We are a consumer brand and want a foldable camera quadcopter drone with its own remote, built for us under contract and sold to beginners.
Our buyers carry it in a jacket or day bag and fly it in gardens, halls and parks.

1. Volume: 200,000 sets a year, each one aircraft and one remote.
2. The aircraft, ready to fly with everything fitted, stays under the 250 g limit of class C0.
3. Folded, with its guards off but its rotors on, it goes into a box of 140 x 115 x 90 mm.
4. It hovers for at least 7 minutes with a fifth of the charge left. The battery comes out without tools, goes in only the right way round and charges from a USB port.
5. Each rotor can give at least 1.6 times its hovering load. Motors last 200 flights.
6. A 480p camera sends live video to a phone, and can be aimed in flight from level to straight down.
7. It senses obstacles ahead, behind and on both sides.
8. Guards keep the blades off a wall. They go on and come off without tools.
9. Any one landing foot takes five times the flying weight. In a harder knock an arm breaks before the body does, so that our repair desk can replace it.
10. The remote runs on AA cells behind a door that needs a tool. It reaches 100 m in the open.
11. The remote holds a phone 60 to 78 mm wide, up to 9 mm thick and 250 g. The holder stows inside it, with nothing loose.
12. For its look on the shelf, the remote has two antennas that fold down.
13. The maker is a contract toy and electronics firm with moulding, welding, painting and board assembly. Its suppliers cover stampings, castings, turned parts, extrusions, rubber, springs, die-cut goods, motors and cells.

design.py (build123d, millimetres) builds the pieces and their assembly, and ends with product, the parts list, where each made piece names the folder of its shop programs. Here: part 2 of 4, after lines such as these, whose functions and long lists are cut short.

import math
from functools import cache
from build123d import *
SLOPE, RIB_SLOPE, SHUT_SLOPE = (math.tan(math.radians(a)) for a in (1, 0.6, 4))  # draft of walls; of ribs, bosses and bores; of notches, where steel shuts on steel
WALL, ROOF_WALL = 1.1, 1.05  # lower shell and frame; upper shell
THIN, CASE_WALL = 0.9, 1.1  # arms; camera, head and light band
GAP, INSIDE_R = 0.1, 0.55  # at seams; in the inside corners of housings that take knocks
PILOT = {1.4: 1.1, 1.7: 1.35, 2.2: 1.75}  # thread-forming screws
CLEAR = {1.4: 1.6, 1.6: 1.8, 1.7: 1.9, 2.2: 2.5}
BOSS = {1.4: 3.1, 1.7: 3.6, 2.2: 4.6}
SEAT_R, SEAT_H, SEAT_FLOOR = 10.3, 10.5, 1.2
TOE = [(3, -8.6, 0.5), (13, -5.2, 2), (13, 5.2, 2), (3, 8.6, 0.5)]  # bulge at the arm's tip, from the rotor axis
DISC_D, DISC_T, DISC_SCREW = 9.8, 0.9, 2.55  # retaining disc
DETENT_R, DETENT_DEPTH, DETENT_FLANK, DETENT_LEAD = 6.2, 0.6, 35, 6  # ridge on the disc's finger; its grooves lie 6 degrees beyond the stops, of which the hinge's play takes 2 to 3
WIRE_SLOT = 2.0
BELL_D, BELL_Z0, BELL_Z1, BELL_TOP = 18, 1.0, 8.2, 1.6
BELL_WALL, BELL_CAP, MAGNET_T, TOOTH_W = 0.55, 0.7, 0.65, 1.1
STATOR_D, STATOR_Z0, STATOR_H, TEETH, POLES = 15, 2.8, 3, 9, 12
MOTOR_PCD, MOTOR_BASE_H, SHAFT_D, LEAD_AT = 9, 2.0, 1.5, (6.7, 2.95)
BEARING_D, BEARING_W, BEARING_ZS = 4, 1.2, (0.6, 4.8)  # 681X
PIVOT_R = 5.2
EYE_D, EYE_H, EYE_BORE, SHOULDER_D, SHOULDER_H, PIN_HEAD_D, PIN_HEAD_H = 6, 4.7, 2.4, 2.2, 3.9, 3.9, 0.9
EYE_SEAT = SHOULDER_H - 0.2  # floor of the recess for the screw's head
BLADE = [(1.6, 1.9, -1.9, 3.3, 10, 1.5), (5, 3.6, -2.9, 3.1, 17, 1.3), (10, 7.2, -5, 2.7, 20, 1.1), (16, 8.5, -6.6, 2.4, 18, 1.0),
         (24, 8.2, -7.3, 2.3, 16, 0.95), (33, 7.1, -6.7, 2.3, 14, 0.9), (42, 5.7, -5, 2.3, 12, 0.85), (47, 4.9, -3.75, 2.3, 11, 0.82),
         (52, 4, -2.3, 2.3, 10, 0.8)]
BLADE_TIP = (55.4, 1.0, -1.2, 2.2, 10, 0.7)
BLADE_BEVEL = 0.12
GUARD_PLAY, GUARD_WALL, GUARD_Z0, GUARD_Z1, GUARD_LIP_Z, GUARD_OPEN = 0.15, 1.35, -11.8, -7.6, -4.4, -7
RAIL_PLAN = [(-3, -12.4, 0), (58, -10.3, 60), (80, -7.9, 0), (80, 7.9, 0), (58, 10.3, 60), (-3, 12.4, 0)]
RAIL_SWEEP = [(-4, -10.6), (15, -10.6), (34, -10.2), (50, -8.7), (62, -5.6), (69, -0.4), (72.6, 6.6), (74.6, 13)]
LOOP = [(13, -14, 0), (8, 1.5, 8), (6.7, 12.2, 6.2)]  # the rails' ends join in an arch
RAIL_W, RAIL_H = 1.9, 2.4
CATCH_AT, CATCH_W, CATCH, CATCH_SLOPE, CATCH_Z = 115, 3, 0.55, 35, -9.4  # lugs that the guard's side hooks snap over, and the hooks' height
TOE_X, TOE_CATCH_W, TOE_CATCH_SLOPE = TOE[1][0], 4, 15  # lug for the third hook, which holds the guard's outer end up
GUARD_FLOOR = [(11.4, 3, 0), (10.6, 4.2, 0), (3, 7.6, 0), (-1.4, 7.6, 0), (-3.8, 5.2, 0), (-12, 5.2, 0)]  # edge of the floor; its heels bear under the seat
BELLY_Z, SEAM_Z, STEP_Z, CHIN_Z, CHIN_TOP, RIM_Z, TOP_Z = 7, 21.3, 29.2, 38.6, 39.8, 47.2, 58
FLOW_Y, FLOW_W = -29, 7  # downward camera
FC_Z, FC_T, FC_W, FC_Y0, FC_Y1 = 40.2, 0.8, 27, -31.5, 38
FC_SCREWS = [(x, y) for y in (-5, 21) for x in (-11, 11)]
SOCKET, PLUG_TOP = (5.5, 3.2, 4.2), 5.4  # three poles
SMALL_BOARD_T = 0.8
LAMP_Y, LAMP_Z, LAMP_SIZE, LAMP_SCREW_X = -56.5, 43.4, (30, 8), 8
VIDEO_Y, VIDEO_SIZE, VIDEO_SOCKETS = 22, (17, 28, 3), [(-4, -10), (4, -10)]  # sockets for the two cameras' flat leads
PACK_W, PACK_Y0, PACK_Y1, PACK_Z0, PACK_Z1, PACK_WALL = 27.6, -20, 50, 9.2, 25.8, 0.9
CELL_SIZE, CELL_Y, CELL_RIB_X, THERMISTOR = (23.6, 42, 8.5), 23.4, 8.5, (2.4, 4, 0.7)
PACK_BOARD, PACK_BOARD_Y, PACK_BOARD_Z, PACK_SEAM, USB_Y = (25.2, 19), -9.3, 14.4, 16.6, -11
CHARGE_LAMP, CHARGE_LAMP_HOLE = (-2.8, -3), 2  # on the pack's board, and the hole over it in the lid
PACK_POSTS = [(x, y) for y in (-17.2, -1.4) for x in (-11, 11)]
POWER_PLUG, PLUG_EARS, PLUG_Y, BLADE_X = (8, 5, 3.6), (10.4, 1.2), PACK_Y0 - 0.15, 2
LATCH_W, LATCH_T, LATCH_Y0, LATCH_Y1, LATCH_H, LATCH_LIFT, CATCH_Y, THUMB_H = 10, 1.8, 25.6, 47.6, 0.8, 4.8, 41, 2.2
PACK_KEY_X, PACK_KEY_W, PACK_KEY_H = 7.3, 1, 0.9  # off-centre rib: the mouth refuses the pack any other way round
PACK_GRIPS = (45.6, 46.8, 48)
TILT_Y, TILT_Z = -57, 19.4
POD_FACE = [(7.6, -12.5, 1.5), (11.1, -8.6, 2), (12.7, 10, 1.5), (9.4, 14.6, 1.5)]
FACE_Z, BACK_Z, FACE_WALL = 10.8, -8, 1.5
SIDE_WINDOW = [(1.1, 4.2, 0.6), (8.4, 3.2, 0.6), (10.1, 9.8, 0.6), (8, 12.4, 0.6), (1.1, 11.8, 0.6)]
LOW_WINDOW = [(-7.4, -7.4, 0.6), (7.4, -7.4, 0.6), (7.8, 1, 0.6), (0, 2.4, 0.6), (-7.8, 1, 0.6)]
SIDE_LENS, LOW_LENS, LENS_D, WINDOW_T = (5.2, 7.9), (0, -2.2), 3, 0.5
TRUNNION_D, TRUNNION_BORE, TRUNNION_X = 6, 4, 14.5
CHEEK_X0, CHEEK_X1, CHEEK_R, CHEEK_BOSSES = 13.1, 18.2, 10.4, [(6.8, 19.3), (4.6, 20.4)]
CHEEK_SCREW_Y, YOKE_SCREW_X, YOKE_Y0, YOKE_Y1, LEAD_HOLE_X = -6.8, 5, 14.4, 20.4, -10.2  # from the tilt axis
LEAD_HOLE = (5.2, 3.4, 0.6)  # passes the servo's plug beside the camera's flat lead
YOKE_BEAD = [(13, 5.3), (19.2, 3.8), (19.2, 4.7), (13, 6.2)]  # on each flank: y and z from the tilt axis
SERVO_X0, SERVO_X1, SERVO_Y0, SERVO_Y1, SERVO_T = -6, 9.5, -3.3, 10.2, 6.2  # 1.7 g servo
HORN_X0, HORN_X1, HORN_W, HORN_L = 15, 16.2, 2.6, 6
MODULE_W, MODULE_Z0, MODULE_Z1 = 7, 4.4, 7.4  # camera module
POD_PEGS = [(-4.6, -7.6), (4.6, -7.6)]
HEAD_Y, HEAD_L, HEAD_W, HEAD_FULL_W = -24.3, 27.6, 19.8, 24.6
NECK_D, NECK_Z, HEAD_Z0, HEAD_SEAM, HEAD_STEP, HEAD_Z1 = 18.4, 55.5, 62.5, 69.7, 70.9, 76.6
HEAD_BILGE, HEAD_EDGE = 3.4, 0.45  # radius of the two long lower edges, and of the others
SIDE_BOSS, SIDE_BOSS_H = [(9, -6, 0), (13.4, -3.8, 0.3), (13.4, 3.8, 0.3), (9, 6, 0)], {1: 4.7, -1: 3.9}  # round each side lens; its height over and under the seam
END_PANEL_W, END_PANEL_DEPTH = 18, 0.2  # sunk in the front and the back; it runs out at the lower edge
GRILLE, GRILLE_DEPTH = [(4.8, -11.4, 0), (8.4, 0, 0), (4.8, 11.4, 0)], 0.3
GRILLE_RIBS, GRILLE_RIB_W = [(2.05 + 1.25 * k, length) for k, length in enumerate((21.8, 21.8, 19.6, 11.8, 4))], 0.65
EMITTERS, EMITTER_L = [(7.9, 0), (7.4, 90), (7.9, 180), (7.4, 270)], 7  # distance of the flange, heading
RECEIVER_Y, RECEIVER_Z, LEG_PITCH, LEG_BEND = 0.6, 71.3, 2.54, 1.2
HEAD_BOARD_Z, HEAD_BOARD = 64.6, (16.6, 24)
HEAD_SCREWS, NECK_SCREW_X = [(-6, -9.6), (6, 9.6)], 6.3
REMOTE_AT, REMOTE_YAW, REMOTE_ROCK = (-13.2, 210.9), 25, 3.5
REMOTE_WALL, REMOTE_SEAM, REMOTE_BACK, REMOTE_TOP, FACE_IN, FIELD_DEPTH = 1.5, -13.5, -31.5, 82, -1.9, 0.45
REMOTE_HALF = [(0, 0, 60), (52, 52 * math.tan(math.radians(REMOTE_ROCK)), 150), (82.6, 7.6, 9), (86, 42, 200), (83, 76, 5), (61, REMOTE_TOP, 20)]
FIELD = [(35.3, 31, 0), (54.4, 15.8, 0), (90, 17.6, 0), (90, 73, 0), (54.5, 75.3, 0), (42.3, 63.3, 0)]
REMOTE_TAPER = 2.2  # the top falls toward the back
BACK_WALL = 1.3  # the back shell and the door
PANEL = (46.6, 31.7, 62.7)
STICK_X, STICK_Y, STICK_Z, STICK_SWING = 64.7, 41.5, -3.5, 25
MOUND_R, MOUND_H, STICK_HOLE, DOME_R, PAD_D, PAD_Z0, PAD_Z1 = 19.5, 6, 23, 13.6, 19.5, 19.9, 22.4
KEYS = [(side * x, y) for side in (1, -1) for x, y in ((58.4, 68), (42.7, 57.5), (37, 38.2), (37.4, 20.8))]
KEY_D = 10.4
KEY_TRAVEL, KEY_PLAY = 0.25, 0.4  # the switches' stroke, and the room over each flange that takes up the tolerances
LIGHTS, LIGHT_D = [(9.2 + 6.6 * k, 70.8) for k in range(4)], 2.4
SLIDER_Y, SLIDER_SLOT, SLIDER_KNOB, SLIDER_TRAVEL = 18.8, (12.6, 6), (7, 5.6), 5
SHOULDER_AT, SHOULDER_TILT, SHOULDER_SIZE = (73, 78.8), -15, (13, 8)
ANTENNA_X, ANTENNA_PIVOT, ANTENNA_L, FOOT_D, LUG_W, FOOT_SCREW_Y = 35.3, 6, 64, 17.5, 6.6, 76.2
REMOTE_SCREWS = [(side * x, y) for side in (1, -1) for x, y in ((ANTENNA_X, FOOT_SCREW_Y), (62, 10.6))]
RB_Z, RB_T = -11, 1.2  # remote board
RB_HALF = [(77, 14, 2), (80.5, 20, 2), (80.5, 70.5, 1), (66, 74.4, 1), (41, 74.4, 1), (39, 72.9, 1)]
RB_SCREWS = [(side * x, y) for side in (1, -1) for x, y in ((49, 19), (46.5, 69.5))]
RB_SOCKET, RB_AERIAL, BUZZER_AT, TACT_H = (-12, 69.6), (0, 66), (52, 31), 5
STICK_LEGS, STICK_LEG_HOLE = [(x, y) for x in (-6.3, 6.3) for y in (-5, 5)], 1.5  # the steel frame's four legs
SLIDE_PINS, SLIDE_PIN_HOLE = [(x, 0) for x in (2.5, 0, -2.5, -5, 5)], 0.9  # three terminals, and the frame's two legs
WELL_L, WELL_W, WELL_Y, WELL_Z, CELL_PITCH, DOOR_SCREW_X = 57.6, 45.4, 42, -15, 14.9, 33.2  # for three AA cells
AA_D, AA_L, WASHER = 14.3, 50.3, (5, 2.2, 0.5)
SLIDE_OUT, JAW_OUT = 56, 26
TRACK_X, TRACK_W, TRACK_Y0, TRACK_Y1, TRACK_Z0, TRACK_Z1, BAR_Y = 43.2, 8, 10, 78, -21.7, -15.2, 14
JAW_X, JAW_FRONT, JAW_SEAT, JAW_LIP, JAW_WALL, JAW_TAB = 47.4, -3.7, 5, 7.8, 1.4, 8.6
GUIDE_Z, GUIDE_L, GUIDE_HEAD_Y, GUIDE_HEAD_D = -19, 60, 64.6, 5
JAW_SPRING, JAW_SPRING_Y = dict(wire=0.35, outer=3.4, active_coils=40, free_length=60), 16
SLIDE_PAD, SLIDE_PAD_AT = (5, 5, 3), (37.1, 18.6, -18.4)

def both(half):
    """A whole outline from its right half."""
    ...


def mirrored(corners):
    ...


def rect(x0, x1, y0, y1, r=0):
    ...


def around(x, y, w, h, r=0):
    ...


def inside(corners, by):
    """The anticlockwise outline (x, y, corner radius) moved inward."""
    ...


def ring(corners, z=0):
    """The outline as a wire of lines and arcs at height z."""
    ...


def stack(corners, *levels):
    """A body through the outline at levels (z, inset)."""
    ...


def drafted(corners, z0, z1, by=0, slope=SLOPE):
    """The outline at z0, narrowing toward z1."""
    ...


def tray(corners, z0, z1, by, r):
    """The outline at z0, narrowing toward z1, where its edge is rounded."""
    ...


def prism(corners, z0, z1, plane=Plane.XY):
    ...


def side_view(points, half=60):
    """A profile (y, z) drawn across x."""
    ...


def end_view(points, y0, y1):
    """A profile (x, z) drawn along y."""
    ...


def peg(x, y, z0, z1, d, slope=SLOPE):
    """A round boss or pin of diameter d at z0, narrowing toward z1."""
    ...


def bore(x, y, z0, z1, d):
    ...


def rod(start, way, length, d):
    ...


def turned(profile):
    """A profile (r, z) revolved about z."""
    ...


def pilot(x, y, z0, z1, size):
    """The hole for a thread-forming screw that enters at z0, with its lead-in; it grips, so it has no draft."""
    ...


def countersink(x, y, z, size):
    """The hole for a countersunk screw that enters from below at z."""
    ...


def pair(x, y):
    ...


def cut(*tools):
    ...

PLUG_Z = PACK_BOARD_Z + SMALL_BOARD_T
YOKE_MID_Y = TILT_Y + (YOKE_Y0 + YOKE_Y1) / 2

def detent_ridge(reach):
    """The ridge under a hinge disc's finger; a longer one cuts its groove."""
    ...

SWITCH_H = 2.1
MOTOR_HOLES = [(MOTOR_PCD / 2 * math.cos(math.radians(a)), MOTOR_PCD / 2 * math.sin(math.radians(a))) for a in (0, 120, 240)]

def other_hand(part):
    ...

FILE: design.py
def make_hinge_disc():
    """Holds the journal in its socket.
    At either end of the swing the finger is drawn 0.45 mm into its groove's flank, and stays bent 0.25 to 0.3 mm once the hinge's play is taken up.
    Its 3.5 to 4.5 N keep the arm on its stop with 0.03 N m, and draw the thrust face against the frame, where it stays up to 0.04 N m of lift. It clicks out with 0.07 N m, bent 0.6 mm."""
    root, tip = -1.6, -DETENT_R - 0.75
    with BuildPart() as disc:
        with BuildSketch():
            Circle(DISC_D / 2)
            with Locations((root - DISC_D / 2, 0)):
                Rectangle(DISC_D, DISC_D, mode=Mode.SUBTRACT)
            add(Face(ring([(root + 0.3, 3.1, 0), (tip, 1.2, 0.2), (tip, -1.2, 0.2), (root + 0.3, -3.1, 0)])))
            with Locations((3.1, 0)):
                SlotOverall(7.6, WIRE_SLOT - 0.3, mode=Mode.SUBTRACT)
            with Locations((0, DISC_SCREW), (0, -DISC_SCREW)):
                Circle(CLEAR[1.4] / 2, mode=Mode.SUBTRACT)
        extrude(amount=DISC_T, taper=1)
        add(detent_ridge(0.6))
    return disc.part


def seat_plan(by, z0, z1):
    """Seat and toe, grown by a margin, about the rotor axis."""
    return [peg(0, 0, z0, z1, 2 * (SEAT_R + by), SLOPE if z1 > z0 else RIB_SLOPE), drafted(TOE, z0, z1, -by, SLOPE if z1 > z0 else RIB_SLOPE)]


def rail_side(offset):
    """All that lies under the rails' centre line moved up by offset."""
    centre = Edge.make_spline([Vector(x, -40, z) for x, z in RAIL_SWEEP])
    points = [centre @ (k / 24) + (centre % (k / 24)).cross(Vector(0, 1, 0)) * offset for k in range(25)]
    first, last = points[0], points[-1]
    corners = [last, Vector(140, -40, last.Z), Vector(140, -40, -70), Vector(-60, -40, -70), Vector(-60, -40, first.Z), first]
    return Solid.extrude(Face(Wire([Edge.make_spline(points), *(Edge.make_line(a, b) for a, b in zip(corners, corners[1:]))])), (0, 80, 0))


def hook_windows():
    """They leave a hook over each of the seat's lugs, and widen downward, so that the mould's pins shut without flash."""
    def window(inner, face, width):
        outer, half, depth = face + CATCH + 0.1, width / 2 + 0.2, CATCH_Z - GUARD_Z0 + 1
        lean = depth * SHUT_SLOPE
        return Solid.make_loft([ring(rect(inner - lean, outer + depth * RIB_SLOPE, -half - lean, half + lean), GUARD_Z0 - 1), ring(rect(inner, outer, -half, half), CATCH_Z)], ruled=True)

    side, toe = window(SEAT_R - 0.6, SEAT_R, CATCH_W), window(GUARD_FLOOR[0][0] - 0.4, TOE_X, TOE_CATCH_W)
    return [toe, *(side.moved(Rot(0, 0, a)) for a in (CATCH_AT, -CATCH_AT))]


def make_guard():
    """A load down on its arch hangs on the toe's hook and bears on the heels, 19 mm behind it; a load upward bears at the toe and hangs on the side hooks.
    It is pushed on over three ramps; to take it off, the side hooks are sprung off their lugs first."""
    floor, top = -SEAT_H - 0.05, RAIL_SWEEP[-1][1] + 3
    with BuildPart() as rails:
        add(drafted(RAIL_PLAN, GUARD_Z0 - 1, top, slope=RIB_SLOPE))
        arch = both(LOOP)
        add(prism(arch, 60, 90, Plane.YZ) + prism(rect(-10, 61, -20, 20), -20, 20), mode=Mode.INTERSECT)
        opening = [(x + (9 if x > 70 else -9 if x < 0 else 0), y, r) for x, y, r in inside(RAIL_PLAN, RAIL_W + 0.25)]
        cut(stack(opening, (GUARD_Z0 - 2, 0), (top + 1, -0.27)) & (prism(inside(arch, RAIL_W + 0.1), 60, 95, Plane.YZ) + prism(rect(-20, 61, -20, 20), -20, 20)))
        add(rail_side(RAIL_H / 2), mode=Mode.INTERSECT)
        cut(rail_side(-RAIL_H / 2))
    with BuildPart() as guard:
        add(seat_plan(GUARD_PLAY + GUARD_WALL + 0.1, GUARD_Z0, GUARD_LIP_Z))
        add(end_view([(GUARD_OPEN, GUARD_Z0), (20, GUARD_Z0), (20, GUARD_LIP_Z), (12.2, GUARD_LIP_Z), (9, GUARD_Z1), (GUARD_OPEN + 0.2, GUARD_Z1)], -20, 20), mode=Mode.INTERSECT)
        add(rails.part)
        add(drafted(rect(13.5, 18.5, -4.2, 4.2, 0.6), GUARD_Z1 - 0.4, GUARD_Z1 + 0.8, slope=SHUT_SLOPE))  # thumb tab
        cut(*seat_plan(GUARD_PLAY + 0.1, GUARD_LIP_Z + 4, floor))
        cut(prism(GUARD_FLOOR + [(x, -y, r) for x, y, r in reversed(GUARD_FLOOR)], GUARD_Z0 - 1, floor + 1))
        cut(*hook_windows())
        nose, half = SEAT_R + GUARD_PLAY + 0.03, CATCH_W / 2 + 0.1  # each side hook has a straight nose under its lead-in
        lead_in = end_view([(SEAT_R - 0.3, CATCH_Z - 0.1), (nose, CATCH_Z - 0.1), (nose + 0.02, GUARD_Z1 - 1), (SEAT_R + CATCH + 0.15, GUARD_Z1 + 0.05), (SEAT_R - 0.3, GUARD_Z1 + 0.05)], -half, half)
        cut(*(lead_in.moved(Rot(0, 0, a)) for a in (CATCH_AT, -CATCH_AT)))
        x, lip = TOE_X + CATCH + 0.05, GUARD_LIP_Z + 0.05
        cut(end_view([(TOE_X, CATCH_Z + 0.1), (x, CATCH_Z + 1.6), (x + 0.05, lip), (TOE_X, lip)], -TOE_CATCH_W / 2 - 0.2, TOE_CATCH_W / 2 + 0.2))
    return guard.part


# ---------------------------------------------------------------- motors and blades
def make_motor_base():
    with BuildPart() as base:
        add(turned([(1.8, 0), (BELL_D / 2 - 0.3, 0), (BELL_D / 2 - 0.3, 0.8), (6.2, 0.8), (6.2, MOTOR_BASE_H), (2.6, MOTOR_BASE_H), (2.6, 6), (1.8, 6)]))
        cut(bore(0, 0, -1, BEARING_ZS[0] + BEARING_W, BEARING_D), bore(0, 0, BEARING_ZS[1], 7, BEARING_D))
        cut(*(bore(x, y, -1, MOTOR_BASE_H, 1.6) for x, y in MOTOR_HOLES), *(prism(around(-LEAD_AT[0] - 1, t, 3.4, 2.6), -1, 3) for t in (LEAD_AT[1], -LEAD_AT[1])))
        cut(*(prism(rect(3, 7, -2.3, 2.3, 1), 0.8, 3).moved(Rot(0, 0, a)) for a in (60, 180, 300)))  # pockets between the screws' bosses
    return base.part


def make_motor_stator():
    with BuildPart() as stator:
        with BuildSketch(Plane.XY.offset(STATOR_Z0)):
            Circle(STATOR_D / 2)
            Circle(STATOR_D / 2 - 0.5, mode=Mode.SUBTRACT)
            with PolarLocations(STATOR_D / 2, TEETH, start_angle=180 / TEETH):
                Rectangle(2, 1.3, mode=Mode.SUBTRACT)
            Circle(3.3)
            with PolarLocations(5.2, TEETH):
                Rectangle(4, TOOTH_W)
            Circle(2.6, mode=Mode.SUBTRACT)
        extrude(amount=STATOR_H)
    return stator.part


def make_motor_winding():
    with BuildPart() as winding:
        with Locations((0, 0, STATOR_Z0 + STATOR_H / 2)):
            with PolarLocations(5.2, TEETH):
                Box(3.1, 2.4, STATOR_H + 0.8)
                Box(3.1, TOOTH_W, STATOR_H, mode=Mode.SUBTRACT)
        add(turned([(3.3, STATOR_Z0 - 0.55), (4, STATOR_Z0 - 0.55), (4, STATOR_Z0 - 0.1), (3.3, STATOR_Z0 - 0.1)]))  # star point
    return winding.part


def make_motor_bearing():
    with BuildPart() as bearing:
        Cylinder(BEARING_D / 2, BEARING_W, align=(Align.CENTER, Align.CENTER, Align.MIN))
        Hole(SHAFT_D / 2 + 0.01)
    return bearing.part


def make_motor_bell():
    """A steel ring (1.5 g) under an aluminium cap (0.4 g), with the shaft and the clip under the lower bearing (0.2 g)."""
    r, under, s = BELL_D / 2, BELL_Z1 - BELL_CAP, SHAFT_D / 2
    with BuildPart() as bell:
        add(turned([(0, -0.4), (s, -0.4), (s, 0.2), (1.4, 0.2), (1.4, 0.55), (s, 0.55), (s, 6.05), (1.2, 6.05), (1.2, under), (r - BELL_WALL, under), (r - BELL_WALL, BELL_Z0), (r, BELL_Z0),
                    (r, BELL_Z1 - 0.5), (r - 0.5, BELL_Z1), (0, BELL_Z1)]))
        add([bore(x, y, under, BELL_Z1 - BELL_TOP, 3.2) for x, y in pair(PIVOT_R, 0)])  # bosses for the blade screws
        with Locations((0, 0, BELL_Z1)):
            with PolarLocations(5.5, 2, start_angle=58):
                Hole(2.05, BELL_TOP + 0.1)
            with PolarLocations(5.5, 2, start_angle=122):
                Hole(2.05, BELL_TOP + 0.1)
            with PolarLocations(PIVOT_R, 2):
                Hole(0.8, BELL_TOP + 0.1)
    return bell.part


def make_motor_magnets():
    r, top = BELL_D / 2 - BELL_WALL, STATOR_Z0 + STATOR_H
    with BuildPart() as magnets:
        add(turned([(r - MAGNET_T, STATOR_Z0), (r, STATOR_Z0), (r, top), (r - MAGNET_T, top)]))
        with PolarLocations(r - MAGNET_T, POLES):
            Box(0.8, 1, 20, mode=Mode.SUBTRACT)
    return magnets.part


def blade_point(row, along, out):
    """A point of a section: along the chord from the trailing edge (0) to the leading edge (1), and out from the camber line in half thicknesses."""
    s, lead, trail, z, pitch, thick = row
    y, arch = trail + (lead - trail) * along, 4 * along * (1 - along)
    edge = max(0.25, thick / 2 - 0.2)
    half = edge + (thick / 2 - edge) * max(arch, 0)
    return Vector(s, y, z + (y - (lead + trail) / 2) * math.tan(math.radians(pitch)) + 0.04 * (lead - trail) * arch + out * half)


def blade_section(row):
    """Both edges are bevelled toward the camber line, which is their draft."""
    bevel = BLADE_BEVEL / (row[1] - row[2])
    upper, lower = ([blade_point(row, along, out) for along in (bevel, 0.5, 1 - bevel)] for out in (1, -1))
    lead, trail = [upper[-1], blade_point(row, 1, 0), lower[-1]], [lower[0], blade_point(row, 0, 0), upper[0]]
    return Wire([Edge.make_spline(upper, parameters=[0, 1, 2]), *map(Edge.make_line, lead, lead[1:]), Edge.make_spline(lower[::-1], parameters=[0, 1, 2]), *map(Edge.make_line, trail, trail[1:])])


@cache
def make_blade_b():
    """Turns anticlockwise, seen from above."""
    with BuildPart() as blade:
        add(Solid.make_loft([blade_section(row) for row in BLADE]))
        add(Solid.make_loft([blade_section(row) for row in (BLADE[-1], BLADE_TIP)], ruled=True))
        add(turned([(0, 0), (EYE_D / 2 - 0.06, 0), (EYE_D / 2, BLADE[0][3]), (EYE_D / 2 - 0.03, EYE_H - 0.25), (EYE_D / 2 - 0.28, EYE_H), (0, EYE_H)]))
        cut(peg(0, 0, 0, EYE_H, EYE_BORE + 0.04, RIB_SLOPE), peg(0, 0, EYE_H, EYE_SEAT, PIN_HEAD_D + 0.4, SHUT_SLOPE))
    return blade.part


def make_blade_a():
    return other_hand(make_blade_b())


def cross_recess(top, width):
    return [stack(around(0, 0, *size), (top + 0.01, 0), (top - width * 0.35, width * 0.08)) for size in ((width, width * 0.24), (width * 0.24, width))]


def make_blade_screw():
    """M1.6 shoulder screw: the shoulder seats on the bell and leaves the blade free."""
    with BuildPart() as screw:
        add(turned([(0, -BELL_TOP), (0.8, -BELL_TOP), (0.8, 0), (SHOULDER_D / 2, 0), (SHOULDER_D / 2, SHOULDER_H), (PIN_HEAD_D / 2, SHOULDER_H),
                    (PIN_HEAD_D / 2, SHOULDER_H + PIN_HEAD_H - 0.2), (PIN_HEAD_D / 2 - 0.3, SHOULDER_H + PIN_HEAD_H), (0, SHOULDER_H + PIN_HEAD_H)]))
        cut(*cross_recess(SHOULDER_H + PIN_HEAD_H, 2.1))
    return screw.part


def make_tapping_screw(d, length):
    with BuildPart() as screw:
        add(turned([(0, -length), (0.25 * d, -length), (d / 2, 0.3 * d - length), (d / 2, 0), (0.95 * d, 0), (0.95 * d, 0.48 * d), (0.65 * d, 0.83 * d), (0, 0.83 * d)]))
        cut(*cross_recess(0.83 * d, d))
    return screw.part


def make_countersunk_screw(d, length):
    with BuildPart() as screw:
        add(turned([(0, -length), (0.25 * d, -length), (d / 2, 0.3 * d - length), (d / 2, -0.4 * d), (0.9 * d, 0), (0, 0)]))
        cut(*cross_recess(0, d))
    return screw.part


def make_motor_screw():
    """Its wide head bears on the seat with 13 MPa at 0.04 N m."""
    with BuildPart() as screw:
        add(turned([(0, -3), (0.6, -3), (0.8, -2.8), (0.8, 0), (2, 0), (2, 0.5), (1.5, 0.9), (0, 0.9)]))
        cut(*cross_recess(0.9, 1.6))
    return screw.part


# ---------------------------------------------------------------- boards and bought electrics
def board(corners, thickness, holes=(), d=0):
    with BuildPart() as pcb:
        extrude(Face(ring(corners)), thickness, dir=(0, 0, 1))
        if holes:
            with Locations(*[(x, y, thickness) for x, y in holes]):
                Hole(d / 2)
    return pcb.part


FC_OUTLINE = rect(-FC_W / 2, FC_W / 2, FC_Y0, FC_Y1, 1.5)
LAMP_OUTLINE, HEAD_OUTLINE, PACK_OUTLINE = (around(0, 0, *size, 1) for size in (LAMP_SIZE, HEAD_BOARD, PACK_BOARD))
RB_OUTLINE = both(RB_HALF)
RECEIVER_LEGS = [(x, RECEIVER_Y) for x in (-1.5, 0, 1.5)]


def emitter_legs(r, heading):
    return [tuple(Vector(r - LEG_BEND, y).rotate(Axis.Z, heading))[:2] for y in (-LEG_PITCH / 2, LEG_PITCH / 2)]


def make_flight_board():
    return board(FC_OUTLINE, FC_T, FC_SCREWS, CLEAR[1.4])


def make_lamp_board():
    return board(LAMP_OUTLINE, SMALL_BOARD_T, pair(LAMP_SCREW_X, 0), CLEAR[1.4])


def make_head_board():
    with BuildPart() as pcb:
        add(board(HEAD_OUTLINE, SMALL_BOARD_T, HEAD_SCREWS, CLEAR[1.4]))
        cut(*(bore(x, y, 0, SMALL_BOARD_T, 0.8) for x, y in RECEIVER_LEGS + [leg for e in EMITTERS for leg in emitter_legs(*e)]))
    return pcb.part


def make_battery_board():
    return board(PACK_OUTLINE, SMALL_BOARD_T)


def make_remote_board():
    with BuildPart() as pcb:
        add(board(RB_OUTLINE, RB_T, RB_SCREWS, CLEAR[2.2]))
        cut(*(bore(x + u, y + v, 0, RB_T, STICK_LEG_HOLE) for x, y in STICKS for u, v in STICK_LEGS), *(bore(x, SLIDER_Y + y, 0, RB_T, SLIDE_PIN_HOLE) for x, y in SLIDE_PINS))
    return pcb.part


def block(size, r=0.3):
    with BuildPart() as part:
        extrude(Face(ring(around(0, 0, *size[:2], r))), size[2], dir=(0, 0, 1))
    return part.part


def plug_body():
    """The plug's outline, with the rib that keys it."""
    w, d = SOCKET[0] / 2 - 0.6, SOCKET[1] / 2 - 0.6
    return [(-w, -d, 0), (w, -d, 0), (w, d, 0), (0.5, d, 0), (0.5, d + 0.3, 0), (-0.5, d + 0.3, 0), (-0.5, d, 0), (-w, d, 0)]


def make_socket():
    with BuildPart() as socket:
        add(block(SOCKET))
        cut(prism(plug_body(), 1, PLUG_TOP), stack(around(0, 0, SOCKET[0] - 1.2, SOCKET[1] - 1.2), (SOCKET[2] - 0.4, 0.1), (SOCKET[2] + 0.1, -0.4)))
    return socket.part


def make_plug():
    with BuildPart() as plug:
        extrude(Face(ring(inside(plug_body(), -0.015), 1)), PLUG_TOP - 1, dir=(0, 0, 1))
    return plug.part


def plunger(d, z0, z1):
    """A tactile switch's plunger, whose flange lies in the switch's body."""
    with BuildPart() as pin:
        add([bore(0, 0, z0, z1, d), bore(0, 0, z0, z0 + 0.25, d + 0.6)])
    return pin.part


def plunger_room(d, z0, z1):
    return [bore(0, 0, z0, z1, d + 0.06), bore(0, 0, z0 - KEY_TRAVEL, z0 + 0.25, d + 0.66)]


POWER_PLUNGER = (1.8, 0.9, SWITCH_H)


def make_power_switch():
    with BuildPart() as switch:
        add(block((4.7, 3.5, SWITCH_H - 0.5)))
        cut(*plunger_room(*POWER_PLUNGER))
    return switch.part


BARO_FOAM, BARO_LANE = (8, 6, 3), 4.4


def make_barometer():
    return block((2, 2.5, 1), 0)


def make_barometer_foam():
    """An open-cell pad with adhesive only along its two ends: the lane between them is bare, and the sensor breathes through it."""
    return block(BARO_FOAM, 0.5)


def make_video_module():
    w, length, h = VIDEO_SIZE
    with BuildPart() as module:
        add(block((w, length, 1), 1))
        add([prism(around(0, 3, w - 4, 14, 0.5), 1, h), *(prism(around(x, y, 6.8, 3.4), 1, h - 0.6) for x, y in VIDEO_SOCKETS)])
        cut(*(prism(around(x, y - 1, 5, 3), 1.25, h - 0.85) for x, y in VIDEO_SOCKETS))
    return module.part


def make_flow_camera():
    with BuildPart() as camera:
        add(block((FLOW_W, FLOW_W, 3.4)))
        add(bore(0, 0, 0, -0.9, 4))
    return camera.part


# ---------------------------------------------------------------- battery
PACK_PLAN = rect(-PACK_W / 2, PACK_W / 2, PACK_Y0, PACK_Y1, 1.5)


def pack_notches():
    """For the blade socket, and for a micro-USB B socket."""
    w, _, h = POWER_PLUG
    return [prism(around(0, PACK_Y0, w + 0.3, 4), PLUG_Z - 0.1, PLUG_Z + h + 0.1), prism(around(PACK_W / 2, USB_Y, 4, 8.4), PLUG_Z - 0.4, PLUG_Z + 3.2)]

def pack_half(skin_z, post_z):
    way = math.copysign(1, skin_z - PACK_SEAM)
    inner = skin_z - way * PACK_WALL
    with BuildPart() as half:
        add(drafted(PACK_PLAN, PACK_SEAM, skin_z))
        fillet(half.edges().group_by(Axis.Z)[-1 if way > 0 else 0], 0.8)
        cut(tray(PACK_PLAN, PACK_SEAM - way, inner, PACK_WALL - SLOPE, PACK_WALL / 2))
        add([peg(x * 0.97, y, inner + way * 0.2, post_z, 1.9) for x, y in PACK_POSTS])
        add([drafted(around(x, y, 1.2, 0.8), PACK_SEAM, skin_z - way * 1.4) for grip in PACK_GRIPS for x, y in pair(PACK_W / 2 - 0.25, grip)])
        cut(*pack_notches())
    return half.part


def make_battery_case():
    """The latch lets go at 4 N on its ridge, which then still stands under the case."""
    cell = around(0, CELL_Y, PACK_W, CELL_SIZE[1] + 0.1)
    with BuildPart() as case:
        add(pack_half(PACK_Z0, PACK_BOARD_Z))
        for side in (1, -1):  # ribs that carry the cell clear of the latch, and hold it fore and aft
            add(drafted(around(side * CELL_RIB_X, CELL_Y, 1.1, CELL_SIZE[1] + 2.4), PACK_Z0 + 0.7, PACK_SEAM, slope=RIB_SLOPE) - prism(cell, PACK_BOARD_Z, PACK_Z1))
        add([prism(plan, PACK_Z0 + 0.5, PACK_Z0 + LATCH_T) for plan in (rect(-CELL_RIB_X, CELL_RIB_X, LATCH_Y0 - 4, LATCH_Y0), rect(-LATCH_W / 2, LATCH_W / 2, LATCH_Y0, LATCH_Y1))])
        cut(prism(rect(-LATCH_W / 2 - 1, LATCH_W / 2 + 1, LATCH_Y0, LATCH_Y1 + 1), PACK_Z0 - 1, PACK_Z0 + 2) - prism(rect(-LATCH_W / 2, LATCH_W / 2, 0, LATCH_Y1), 0, 20))
        edge = PACK_BOARD_Y + PACK_BOARD[1] / 2 + 0.05  # ribs behind the board take the push of the plug, and keep it off the cell
        add([drafted(rect(side * 10.4, side * (PACK_W / 2 - 0.6), edge, edge + 1), PACK_Z0 + 0.7, PLUG_Z + 0.5, slope=RIB_SLOPE) for side in (1, -1)])
        barb, low = CATCH_Y - 0.4, PACK_Z0 - LATCH_H  # the latch closes before the case meets the saddle
        add(side_view([(barb - 3, PACK_Z0), (barb - 0.8, low), (barb, low), (barb, PACK_Z0)], LATCH_W / 2))
        add(stack(rect(-LATCH_W / 2, LATCH_W / 2, LATCH_Y1 - 2, LATCH_Y1), (PACK_Z0, 0), (PACK_Z0 - THUMB_H, 0.25)))  # ridge for the thumb
        add(drafted(around(PACK_KEY_X, PACK_Y0 + 9, PACK_KEY_W, 16), PACK_Z0 + 0.2, PACK_Z0 - PACK_KEY_H))
    return case.part


def make_battery_lid():
    with BuildPart() as lid:
        add(pack_half(PACK_Z1, PLUG_Z))
        x = PACK_W / 2 - PACK_WALL
        for side in (1, -1):  # tongues that locate it in the case
            add([drafted(rect(side * (x - 1.07), side * (x + 0.3), y, y + 5), PACK_Z1 - 0.5, PACK_SEAM, slope=RIB_SLOPE) for y in (2, 38)])
            add([prism(rect(side * (x - 0.97), side * (x - 0.05), y + 0.1, y + 4.9), PACK_SEAM - 1.2, PACK_SEAM) for y in (2, 38)])
        y = CELL_Y + CELL_SIZE[1] / 2 + 0.3  # a post behind the cell stops the latch 1.8 mm short of the pouch
        root, rise = PACK_Z0 + LATCH_T + 0.01, (PACK_Y1 - LATCH_Y0) * math.tan(math.radians(LATCH_LIFT))
        add(drafted(rect(-3, 3, y, y + 1.4), PACK_Z1 - 0.5, root, slope=RIB_SLOPE) - side_view([(LATCH_Y0, 0), (PACK_Y1, 0), (PACK_Y1, root + rise), (LATCH_Y0, root)]))
        cut(bore(CHARGE_LAMP[0], PACK_BOARD_Y + CHARGE_LAMP[1], PACK_SEAM, PACK_Z1 + 1, CHARGE_LAMP_HOLE))
    return lid.part


def blades():
    return [prism(around(x, y, 0.6, 4), 0.8, POWER_PLUG[2] - 0.8) for x, y in pair(BLADE_X, 2)]


def make_battery_plug():
    with BuildPart() as plug:
        add([block(size, 0).moved(Pos(0, -POWER_PLUG[1] / 2)) for size in (POWER_PLUG, (*PLUG_EARS, POWER_PLUG[2]))])
        add(blades())
    return plug.part


def make_battery_socket():
    with BuildPart() as socket:
        add(block(POWER_PLUG, 0).moved(Pos(0, POWER_PLUG[1] / 2)))
        cut(*blades())
    return socket.part


def make_cell():
    with BuildPart() as cell:
        add(block(CELL_SIZE, 0))
        fillet(cell.edges().filter_by(Axis.Y), 2)
    return cell.part


def make_thermistor():
    return block(THERMISTOR, 0)


# ---------------------------------------------------------------- camera; the pod's Z looks forward and its Y up
POD_OUTLINE = both(POD_FACE)


def pod_half(way, by=0.0):
    """The skin of the front (1) or the back (-1), and what lies a depth under it."""
    if way > 0:
        return stack(POD_OUTLINE, (-by, by - by * SLOPE), (FACE_Z - 1.2 - by, by + 0.17), (FACE_Z - FACE_WALL * by / CASE_WALL, 1.2 + 0.35 * by))
    return stack(POD_OUTLINE, (by, by - by * SLOPE), (BACK_Z + 4 + 0.35 * by, by + 0.07), (BACK_Z + by, 3.1 + 0.5 * by))


def along_tilt_axis(d, half):
    return rod((-half, 0, 0), (1, 0, 0), 2 * half, d)


def pod_shell(way):
    with BuildPart() as half:
        add(pod_half(way))
        for side in (1, -1):
            add([rod((side * 11, 0, 0), (side, 0, 0), CHEEK_X0 - 11.15, TRUNNION_D + 2.6), rod((side * 11, 0, 0), (side, 0, 0), TRUNNION_X - 11, TRUNNION_D)])
        split(bisect_by=Plane.XY, keep=Keep.TOP if way > 0 else Keep.BOTTOM)
        rounded = [(x, y, CASE_WALL + INSIDE_R + 0.4) for x, y, _ in POD_OUTLINE]
        room = tray(rounded, 0, FACE_Z - FACE_WALL, CASE_WALL, INSIDE_R) if way > 0 else pod_half(way, CASE_WALL)
        cut(room, along_tilt_axis(TRUNNION_BORE, 20))
        floor = FACE_Z - 1 if way > 0 else BACK_Z + 0.5
        for x in (1.5, 7):  # saddles for the servo
            add(drafted(rect(x - 0.65, x + 0.65, SERVO_Y0 - 1.4, SERVO_Y1 + 4), floor, way * 1.4, slope=RIB_SLOPE) & pod_half(way, 0.5))
        cut(prism(rect(SERVO_X0, SERVO_X1, SERVO_Y0 - 0.05, SERVO_Y1 + 0.05), -SERVO_T / 2 - 0.05, SERVO_T / 2 + 0.05))
        add([peg(x, y, floor, 0, 4, RIB_SLOPE) & pod_half(way, 0.5) for x, y in POD_PEGS])
    return half.part


def make_pod_front():
    windows = [SIDE_WINDOW, mirrored(SIDE_WINDOW), LOW_WINDOW]
    x, y = -SIDE_LENS[0], SIDE_LENS[1]
    with BuildPart() as front:
        add(pod_shell(1))
        add(prism([(-2, -12, 0), (-1.2, -14.6, 1), (1.2, -14.6, 1), (2, -12, 0)], FACE_Z - 2.4, FACE_Z - 1.25))  # nub under the face
        cut(*(prism(inside(w, -0.35), FACE_Z - WINDOW_T - 0.05, FACE_Z + 1) for w in windows))
        add(bore(x, y, MODULE_Z1, FACE_Z - 1, MODULE_W + 0.6) & pod_half(1, 0.5))  # seat of the camera module
        cut(bore(x, y, MODULE_Z1 - 1, FACE_Z - FACE_WALL, 5.6), bore(x, y, 0, FACE_Z, LENS_D + 0.4))
        cut(*(peg(px, py, -1, 7.5, 1.64, RIB_SLOPE) for px, py in POD_PEGS))
    return front.part


def make_pod_back():
    with BuildPart() as back:
        add(pod_shell(-1))
        for x0, x1 in ((SERVO_X1 + 0.05, 13), (SERVO_X0 - 0.05, SERVO_X0 - 2.5)):  # the servo's end stops
            add(drafted(rect(x0, x1, 6.4, 7.7), BACK_Z, -0.6, slope=RIB_SLOPE) & pod_half(-1, 0.5))
        add([turned([(0, -0.5), (0.77, -0.5), (0.77, 2), (0.5, 2.4), (0, 2.4)]).moved(Pos(x, y)) for x, y in POD_PEGS])
    return back.part


def window(corners, lens):
    with BuildPart() as pane:
        with BuildSketch():
            add(Face(ring(corners)))
            with Locations(lens):
                Circle(LENS_D / 2, mode=Mode.SUBTRACT)
        extrude(amount=WINDOW_T)
    return pane.part


def make_side_window():
    return window(SIDE_WINDOW, SIDE_LENS)


def make_low_window():
    return window(LOW_WINDOW, LOW_LENS)


def make_camera_module():
    with BuildPart() as module:
        add(block((MODULE_W, MODULE_W, MODULE_Z1 - MODULE_Z0)).moved(Pos(0, 0, MODULE_Z0)))
        add([bore(0, 0, MODULE_Z1, FACE_Z - FACE_WALL, 5.5), bore(0, 0, MODULE_Z1, FACE_Z - WINDOW_T - 0.1, LENS_D + 0.2)])
    return module.part


def make_servo_case():
    with BuildPart() as case:
        add(prism(rect(SERVO_X0, SERVO_X1, SERVO_Y0, SERVO_Y1, 0.4), -SERVO_T / 2, SERVO_T / 2))
        cut(rod((SERVO_X1 - 3, 0, 0), (1, 0, 0), 4, HORN_W + 0.06), rod((SERVO_X1 - 2.05, 0, 0), (1, 0, 0), 1.1, 5.1))
    return case.part


def make_servo_output():
    with BuildPart() as output:
        add(rod((SERVO_X1 - 2.95, 0, 0), (1, 0, 0), HORN_X1 - SERVO_X1 + 2.95, HORN_W))
        add(rod((SERVO_X1 - 2, 0, 0), (1, 0, 0), 1, 5))  # its last gear
        add(prism(rect(-HORN_W / 2 - 0.4, HORN_W / 2 + 0.4, -HORN_W / 2 - 0.4, HORN_L, 1.2), HORN_X0, HORN_X1, Plane.YZ).moved(Rot(-90, 0, 0)))
    return output.part


YOKE_PLAN = [(CHEEK_X0, -12, 0), (CHEEK_X1, -12, 0), (CHEEK_X1, YOKE_Y1, 1.5), (-CHEEK_X1, YOKE_Y1, 1.5), (-CHEEK_X1, -12, 0), (-CHEEK_X0, -12, 0), (-CHEEK_X0, YOKE_Y0, 0.5), (CHEEK_X0, YOKE_Y0, 0.5)]
YOKE_TOP = STEP_Z - TILT_Z


def cheeks(way, by=0.0):
    """The upper (1) or lower (-1) half of both cheeks, about the tilt axis, with the neck and crossbar behind them."""
    height = YOKE_TOP - by if way > 0 else WALL - by
    profile = along_tilt_axis(2 * (CHEEK_R - by), 30)
    if height > 0.2:
        profile += prism(rect(-30, 30, 0, 30), *sorted((-way * 3, way * height)))
    return drafted(YOKE_PLAN, -way * by, way * (CHEEK_R + 1), by * 0.98, RIB_SLOPE) & profile


def trunnion_seats():
    return along_tilt_axis(TRUNNION_D + 0.2, CHEEK_X0 + 2)


def cheek_half(way):
    with BuildPart() as half:
        add(cheeks(way))
        for r, x in CHEEK_BOSSES:
            add([rod((side * (CHEEK_X1 - 0.5), 0, 0), (side, 0, 0), 4, 2 * r) & drafted(around(0, 0, 2 * x, 30), 0, way * CHEEK_R) for side in (1, -1)])
        room = cheeks(way, CASE_WALL) - drafted(rect(-30, 30, -20, CHEEK_SCREW_Y + 2.4), way * (CHEEK_R + 1), -way * 2, slope=RIB_SLOPE)
        cut(room.fillet(INSIDE_R, [e for e in room.edges() if e.center().Z > 0]) if way > 0 else room)
        cut(trunnion_seats())
    return half.part


CHEEK_SCREWS = pair((CHEEK_X0 + CHEEK_X1) / 2, CHEEK_SCREW_Y)
YOKE_SCREWS = pair(YOKE_SCREW_X, YOKE_MID_Y - TILT_Y)


def make_camera_yoke():
    with BuildPart() as yoke:
        add(cheek_half(1))
        add(side_view(YOKE_BEAD, CHEEK_X1 + 0.15) - side_view(YOKE_BEAD, CHEEK_X1 - 0.5))
        add([drafted(around(x, y, 4.4, YOKE_Y1 - YOKE_Y0 - 0.8), YOKE_TOP - 0.5, 0, slope=RIB_SLOPE) for x, y in YOKE_SCREWS])
        for side in (1, -1):  # fork that holds the servo's horn
            add(drafted(rect(CHEEK_X0 + 0.5, CHEEK_X1 - 0.5, side * (HORN_W / 2 + 0.38), side * (HORN_W / 2 + 1.5)), CHEEK_R - 0.8, TRUNNION_D / 2 + 0.5, slope=RIB_SLOPE))
        cut(*(peg(x, y, -1, CHEEK_R, CLEAR[1.7] + 0.2, RIB_SLOPE) for x, y in YOKE_SCREWS), prism(around(LEAD_HOLE_X, YOKE_SCREWS[0][1], *LEAD_HOLE), 5, CHEEK_R))
        cut(*(peg(x, y, CHEEK_R, 1.2, 3.2, RIB_SLOPE) for x, y in CHEEK_SCREWS), *(bore(x, y, -1, 2, CLEAR[1.4]) for x, y in CHEEK_SCREWS))
    return yoke.part


def make_camera_cradle():
    with BuildPart() as cradle:
        add(cheek_half(-1))
        cut(*(pilot(x, y, 0, -4.5, 1.4) for x, y in CHEEK_SCREWS), *(bore(x, y, -2, 1, CLEAR[1.7]) for x, y in YOKE_SCREWS))
    return cradle.part


# ---------------------------------------------------------------- obstacle head, about its own middle
def head_half(way, by=0.0):
    """The top (1) is a block on two stepped shoulders, the base (-1) a tub; each has half of the square side bosses. by is the depth under the skin."""
    seam, inset, corner = HEAD_SEAM - way * by, by * (1 - SLOPE), HEAD_EDGE + 0.1 + by
    length = HEAD_L - 2 * END_PANEL_DEPTH * (by > 0)
    bosses = drafted(both(SIDE_BOSS), seam, HEAD_SEAM + way * (SIDE_BOSS_H[way] - by), inset)
    if way > 0:
        block = tray(around(0, 0, HEAD_W, length, corner), seam, HEAD_Z1 - by - GRILLE_DEPTH / 2 * (by > 0), inset, HEAD_EDGE)
        return [block, bosses] if by else [block, bosses, drafted(around(0, 0, HEAD_FULL_W, length, corner), seam, HEAD_STEP)]
    tub = drafted(around(0, 0, HEAD_FULL_W, length), seam, HEAD_Z0 + by, inset)
    tub = tub.fillet(HEAD_BILGE - by, [e for e in tub.edges().group_by(Axis.Z)[0] if abs(e.center().Y) < 1])
    return [tub.fillet(HEAD_EDGE + 0.1, [e for e in tub.edges() if abs(e.center().Y) > 1 and e.center().Z < seam - 1]), bosses]


def end_panels():
    """The shallow fields round the front and the rear lens."""
    drafts = [(z, -abs(z - HEAD_SEAM) * SLOPE) for z in (HEAD_Z0 - 1, HEAD_SEAM, HEAD_Z1 + 1)]
    field = stack(rect(-END_PANEL_W / 2, END_PANEL_W / 2, HEAD_L / 2 - END_PANEL_DEPTH, HEAD_L), *drafts)
    return [field, field.moved(Rot(0, 0, 180))]


def emitter_place(r, heading):
    return Rot(0, 0, heading) * Pos(r, 0, HEAD_SEAM)


def emitter_holes():
    return [rod((1.1, 0, 0), (1, 0, 0), 10, 5.15).moved(emitter_place(*e)) for e in EMITTERS]


def make_head_top():
    with BuildPart() as top:
        add(head_half(1))
        cut(*head_half(1, CASE_WALL), *emitter_holes(), *end_panels())
        with BuildSketch(Plane.XY.offset(HEAD_Z1)) as grille:  # two sunk fields with ribs, either side of a plain strip
            add(Face(ring(both(GRILLE))))
            Rectangle(2.2, HEAD_L, mode=Mode.SUBTRACT)
            for x, length in GRILLE_RIBS:
                with Locations(*pair(x, 0)):
                    Rectangle(GRILLE_RIB_W, length, mode=Mode.SUBTRACT)
            with Locations((0, RECEIVER_Y)):
                Circle(3.5, mode=Mode.SUBTRACT)
        extrude(grille.sketch, -GRILLE_DEPTH, mode=Mode.SUBTRACT)
        add(peg(0, RECEIVER_Y, HEAD_Z1 - 0.1, HEAD_Z1 + 0.3, 6.9, 0.5))  # rim round the dome
        add([peg(x, y, HEAD_Z1 - 0.6, HEAD_BOARD_Z + SMALL_BOARD_T, BOSS[1.4] + 0.25, RIB_SLOPE) for x, y in HEAD_SCREWS])
        add(peg(0, RECEIVER_Y, HEAD_Z1 - 0.6, RECEIVER_Z + 1.05, 7.6))  # sleeve against stray light
        cut(bore(0, RECEIVER_Y, HEAD_SEAM, HEAD_Z1 + 1, 5.15), *(pilot(x, y, HEAD_BOARD_Z + SMALL_BOARD_T, HEAD_SEAM + 2, 1.4) for x, y in HEAD_SCREWS))
    return top.part


def make_head_base():
    with BuildPart() as base:
        add(head_half(-1))
        add(peg(0, 0, HEAD_Z0 + 0.5, NECK_Z, NECK_D + 0.2))
        r, floor = NECK_D / 2 - CASE_WALL, NECK_Z + CASE_WALL
        cut(*head_half(-1, CASE_WALL), *emitter_holes(), *end_panels(), turned([(0, floor), (r - 0.02, floor, INSIDE_R), (r + 0.12, HEAD_Z0 + 2), (0, HEAD_Z0 + 2)]))
        add([peg(x, y, HEAD_Z0 + 0.6, HEAD_BOARD_Z, 3.5) for x, y in HEAD_SCREWS] + [peg(x, y, NECK_Z + 0.5, NECK_Z + 4, 4.4) for x, y in pair(NECK_SCREW_X, 0)])
        cut(*(bore(x, y, HEAD_Z0 - 1, HEAD_SEAM, CLEAR[1.4]) for x, y in HEAD_SCREWS), *(pilot(x, y, NECK_Z, NECK_Z + 5, 1.4) for x, y in pair(NECK_SCREW_X, 0)))
        cut(prism(around(0, 0, 4.4, 7, 1), NECK_Z - 1, NECK_Z + 2))
    return base.part


def lamp_body(length=8.6, edge=2.4):
    """A 5 mm lamp on its flange, domed or flat-topped."""
    return turned([(0, 0), (2.9, 0), (2.9, 1), (2.5, 1), (2.5, length, edge), (0, length)])


def make_emitter():
    drop = HEAD_SEAM - HEAD_BOARD_Z + 0.4
    with BuildPart() as lamp:
        add(lamp_body(EMITTER_L, 0.4).moved(Rot(0, 90, 0)))
        for y in (-LEG_PITCH / 2, LEG_PITCH / 2):
            add([rod((0, y, 0), (-1, 0, 0), LEG_BEND + 0.4, 0.6), bore(-LEG_BEND, y, 0.4, -drop, 0.7)])
    return lamp.part


def make_receiver():
    with BuildPart() as lamp:
        add(lamp_body())
        add([bore(x, 0, HEAD_BOARD_Z - 0.4 - RECEIVER_Z, 0, 0.7) for x, _ in RECEIVER_LEGS])
    return lamp.part


# ---------------------------------------------------------------- remote
REMOTE = both(REMOTE_HALF)
RB_TOP = RB_Z + RB_T
STICKS = pair(STICK_X, STICK_Y)


def remote_half(way, by=0.0):
    """The skin of the front (1) or the back (-1), and what lies a depth under it."""
    end = (FACE_IN / REMOTE_WALL * by if way > 0 else REMOTE_BACK + by)
    with BuildPart() as half:
        if way > 0:
            add(drafted(REMOTE, REMOTE_SEAM - by, end, by - by * SLOPE))
            fillet(half.edges().group_by(Axis.Z)[-1], 2.6 - by)
        else:
            low = inside([(x, y - REMOTE_TAPER * (y > STICK_Y + 10), r) for x, y, r in REMOTE], by + 0.4)
            add(Solid.make_loft([ring(low, end), ring(inside(REMOTE, by), REMOTE_SEAM + by)], ruled=True))
            fillet(half.edges().group_by(Axis.Z)[0], 4.4 - by)
    return half.part


def mound(by=0.0):
    r, h = MOUND_R - by, MOUND_H - by
    return turned([(0, -2.6 - by), (r + 0.05, -2.6 - by), (r, 1.2 - by * 0.3, 3 - by), (r - 4.6 + by * 0.55, h, 3 - by), (0, h)])


def shoulder_place(side):
    """X along the remote's corner, Y out of it."""
    return Pos(side * SHOULDER_AT[0], SHOULDER_AT[1], REMOTE_SEAM) * Rot(0, 0, side * SHOULDER_TILT)


def seam_notches():
    w, h = SHOULDER_SIZE
    keys = [prism(around(0, 0, h + 0.4, w + 0.4, 1.6), -3, 3, Plane.ZX).moved(shoulder_place(side)) for side in (1, -1)]
    return keys + [prism(around(x, REMOTE_TOP, 9.2, 5), REMOTE_SEAM - 1.55, REMOTE_SEAM + 1.55) for x in (ANTENNA_X, -ANTENNA_X)]


def holder_notches():
    """The mouth of the phone holder in both shells, and the way for a finger to its tab."""
    x, back, front = JAW_X + 0.15, TRACK_Z0 - 0.1, JAW_FRONT + 0.15
    mouth = stack(rect(-x, x, -1, JAW_LIP), (back, 0), (REMOTE_SEAM, (REMOTE_SEAM - front) * SHUT_SLOPE), (front, 0))
    return [mouth, drafted(rect(-JAW_TAB - 1, JAW_TAB + 1, -4, BAR_Y - 1.3, 2), TRACK_Z0, REMOTE_BACK - 1, slope=SHUT_SLOPE)]


def boss_end(y):
    """Half the room between a pair of the remote's screw bosses: the upper ones clamp the antennas' feet."""
    return 1.5 if y == FOOT_SCREW_Y else 0


def make_remote_front():
    width, low, high = PANEL
    with BuildPart() as front:
        add(remote_half(1))
        cut(prism(both(FIELD), -FIELD_DEPTH, 1), prism(rect(-width / 2, width / 2, low + 0.3, high - 0.3), -FIELD_DEPTH - 0.35, 1))
        cut(prism(rect(-0.35, 0.35, -1, low + 0.1), -FIELD_DEPTH + 0.05, 1))
        cut(drafted([(-56, 84, 0), (-46, REMOTE_TOP - 0.75, 0), (46, REMOTE_TOP - 0.75, 0), (56, 84, 0)], 1, -5.5, slope=SLOPE))
        add([mound().moved(Pos(x, y)) for x, y in STICKS])
        cut(remote_half(1, REMOTE_WALL), *(mound(REMOTE_WALL).moved(Pos(x, y)) for x, y in STICKS))
        cut(*(prism(around(x, y, STICK_HOLE, STICK_HOLE, 8.5), 0, MOUND_H + 1) for x, y in STICKS))
        with Locations(*[(x, y, 0) for x, y in KEYS]):
            Hole(KEY_D / 2 + 0.2, 3)
        with Locations(*[(x, y, 0) for x, y in LIGHTS]):
            Hole(LIGHT_D / 2, 3)
        cut(prism(around(0, SLIDER_Y, *SLIDER_SLOT), -3, 1), *seam_notches(), holder_notches()[0])
        add([drafted(around(x, y, TRACK_W - 1, 1.4), FACE_IN + 0.5, TRACK_Z1 + 0.12, slope=RIB_SLOPE) for x, y in pair(TRACK_X, BAR_Y - 1.4)])  # they hold the phone slide down
        for x, y in RB_SCREWS:
            add(peg(x, y, FACE_IN + 0.5, RB_TOP, BOSS[2.2] + 0.25))
            cut(pilot(x, y, RB_TOP, RB_TOP + 5, 2.2), peg(x, y, RB_TOP + 4.9, FACE_IN - 0.3, PILOT[2.2] - 0.1))
        for x, y in REMOTE_SCREWS:
            add(peg(x, y, FACE_IN + 0.5, REMOTE_SEAM + boss_end(y), BOSS[2.2] + 0.35))
            cut(pilot(x, y, REMOTE_SEAM + boss_end(y), REMOTE_SEAM + 7.2, 2.2), peg(x, y, REMOTE_SEAM + 7.1, FACE_IN - 1, PILOT[2.2] - 0.1))
    return front.part


DOOR = around(0, WELL_Y, 2 * DOOR_SCREW_X + 9, WELL_W + 4, 3)
DOOR_Z = REMOTE_BACK + BACK_WALL
NAIL_Y, NAIL_NOTCH = WELL_Y + 10, (2.8, 8, 1)  # beside the door's end
CELL_Z = WELL_Z - AA_D / 2 - 0.05
CONTACT_T, CONTACT_W = 1.0, 11
# Contacts: end of the well, first and last cell that it spans
CONTACTS = [(1, -1, 0), (-1, 0, 1), (1, 1, 1), (-1, -1, -1)]


def cell_well(more=0.0):
    """The recess for the door with its notch for a fingernail, and the well for the cells."""
    recess = [drafted(plan, REMOTE_BACK - 1 + 1.5 * (more > 0), DOOR_Z + more, -0.2 - more) for plan in (DOOR, around(DOOR[1][0], NAIL_Y, *NAIL_NOTCH))]
    return [*recess, drafted(around(0, WELL_Y, WELL_L, WELL_W, 0.6), DOOR_Z - 0.5, WELL_Z + more, -more - 0.14, RIB_SLOPE)]


GUIDE_WALL = (BAR_Y - 0.08, BAR_Y + 1.5)


def holder_guides():
    """A cross wall that guides the phone slide and stops it both ways, two ribs that it runs on, and the seats of its pads."""
    floor, (x, y, z), inner = DOOR_Z - 0.2, SLIDE_PAD_AT, TRACK_X - TRACK_W / 2
    face = x + (z - floor) * RIB_SLOPE
    with BuildPart() as guides:
        add(drafted(rect(-TRACK_X - TRACK_W, TRACK_X + TRACK_W, *GUIDE_WALL), floor, TRACK_Z1, slope=RIB_SLOPE))
        add(prism(rect(-inner - 0.5, inner + 0.5, BAR_Y + 0.5, TRACK_Y1 - 9), floor, DOOR_Z + 1.3))  # joins them to the door's recess
        for side in (1, -1):
            add(drafted(rect(side * (face - 1.4), side * face, BAR_Y + 0.5, y + SLIDE_PAD[1] / 2 + 0.6), floor, TRACK_Z1, slope=RIB_SLOPE))
            add(drafted(rect(side * inner, side * (inner + 1.3), BAR_Y + 0.5, TRACK_Y1 - 8), floor, TRACK_Z0 - 0.1, slope=RIB_SLOPE))
            cut(drafted(around(side * TRACK_X, BAR_Y, TRACK_W + 0.24, 6), TRACK_Z0 - 0.1, 0, slope=-RIB_SLOPE))
    return guides.part


def make_remote_back():
    with BuildPart() as back:
        add(remote_half(-1))
        cut(remote_half(-1, BACK_WALL), *seam_notches(), *holder_notches())
        add(holder_guides())
        add(cell_well(1.3))
        add([peg(x, y, REMOTE_BACK + 0.2, REMOTE_SEAM - boss_end(y), 7.1, RIB_SLOPE) & remote_half(-1, 0.1) for x, y in REMOTE_SCREWS])
        add([peg(x, y, DOOR_Z + 0.5, DOOR_Z + 6.5, BOSS[2.2] + 0.8) for x, y in pair(DOOR_SCREW_X - 0.8, WELL_Y)])
        cut(*cell_well())
        with Locations((*BUZZER_AT, DOOR_Z)), GridLocations(3.2, 3.2, 4, 4):  # sound holes
            Hole(1, 2 * BACK_WALL)
        for x, y in REMOTE_SCREWS:
            cut(peg(x, y, REMOTE_BACK - 1, REMOTE_SEAM - 3, 4.9, RIB_SLOPE), bore(x, y, REMOTE_BACK, 0, CLEAR[2.2]))
        cut(*(pilot(x, y, DOOR_Z, DOOR_Z + 7, 2.2) for x, y in pair(DOOR_SCREW_X - 0.8, WELL_Y)))
        for side, first, last in CONTACTS:  # grooves for the contacts, and ways for the tags of the two terminals
            y0, y1, x = WELL_Y + first * CELL_PITCH - CONTACT_W / 2, WELL_Y + last * CELL_PITCH + CONTACT_W / 2, side * WELL_L / 2
            add([drafted(rect(x + side * 0.5, x - side * 2, y - 1, y + 1), WELL_Z + 0.5, WELL_Z - 6, slope=RIB_SLOPE) for y in (y0, y1)])
            cut(prism(rect(x, x - side * (CONTACT_T - 0.03), y0 + 0.02, y1 - 0.02), WELL_Z - 7, WELL_Z))
            if first == last:
                cut(prism(rect(x, x - side * 1.2, (y0 + y1) / 2 - 1.7, (y0 + y1) / 2 + 1.7), WELL_Z - 1, WELL_Z + 2))
    return back.part


def make_cell_door():
    with BuildPart() as door:
        add(drafted(DOOR, DOOR_Z, REMOTE_BACK))
        cut(*(countersink(x, y, REMOTE_BACK, 2.2) for x, y in pair(DOOR_SCREW_X - 0.8, WELL_Y)))
    return door.part


def guide_bores():
    return [rod((x, TRACK_Y0 - 30, GUIDE_Z), (0, 1, 0), JAW_SPRING_Y - TRACK_Y0 + 30.2, 2.42) for x in (TRACK_X, -TRACK_X)]


def slide_channels(more=0.0, slope=RIB_SLOPE):
    """For the springs, and wider for the guide screws' heads, whose step ends the jaw's travel."""
    plans = [rect(x - w / 2, x + w / 2, y, TRACK_Y1 + 1) for x in (TRACK_X, -TRACK_X)
             for w, y in ((JAW_SPRING["outer"] + 0.55, JAW_SPRING_Y - 0.06), (GUIDE_HEAD_D + 0.45, GUIDE_HEAD_Y - JAW_OUT - 0.05))]
    plans.append(rect(TRACK_W / 2 + 1.3 - TRACK_X, TRACK_X - TRACK_W / 2 - 1.3, TRACK_Y0 + 1.3, BAR_Y + 1))  # the crossbar is an angle
    return [drafted(plan, TRACK_Z0 - 0.5, TRACK_Z1 - 1.2 + more, -more, slope) for plan in plans]


def make_phone_slide():
    """Two channels and a crossbar; the phone's back lies on them."""
    inner, outer, stop = TRACK_X - TRACK_W / 2, TRACK_X + TRACK_W / 2, GUIDE_WALL[1] - 0.07 + SLIDE_OUT
    with BuildPart() as slide:
        add(drafted(both([(outer, TRACK_Y0, 0), (outer, TRACK_Y1, 0), (inner, TRACK_Y1, 0), (inner, BAR_Y, 0)]), TRACK_Z0, TRACK_Z1, slope=RIB_SLOPE))
        add([drafted(rect(side * (outer - 0.5), side * (outer + 2), stop, stop + 2.5), TRACK_Z0, TRACK_Z0 + 3, slope=RIB_SLOPE) for side in (1, -1)])
        cut(*slide_channels(), *guide_bores())
    return slide.part


def under_jaw(lift=0.0):
    """What lies under the jaw's sole, which follows the remote's lower edge."""
    low, rise = 0.35 + lift, 90 * math.tan(math.radians(REMOTE_ROCK))
    return end_view([(-90, -40), (90, -40), (90, low + rise), (0, low), (-90, low + rise)], -30, 70)
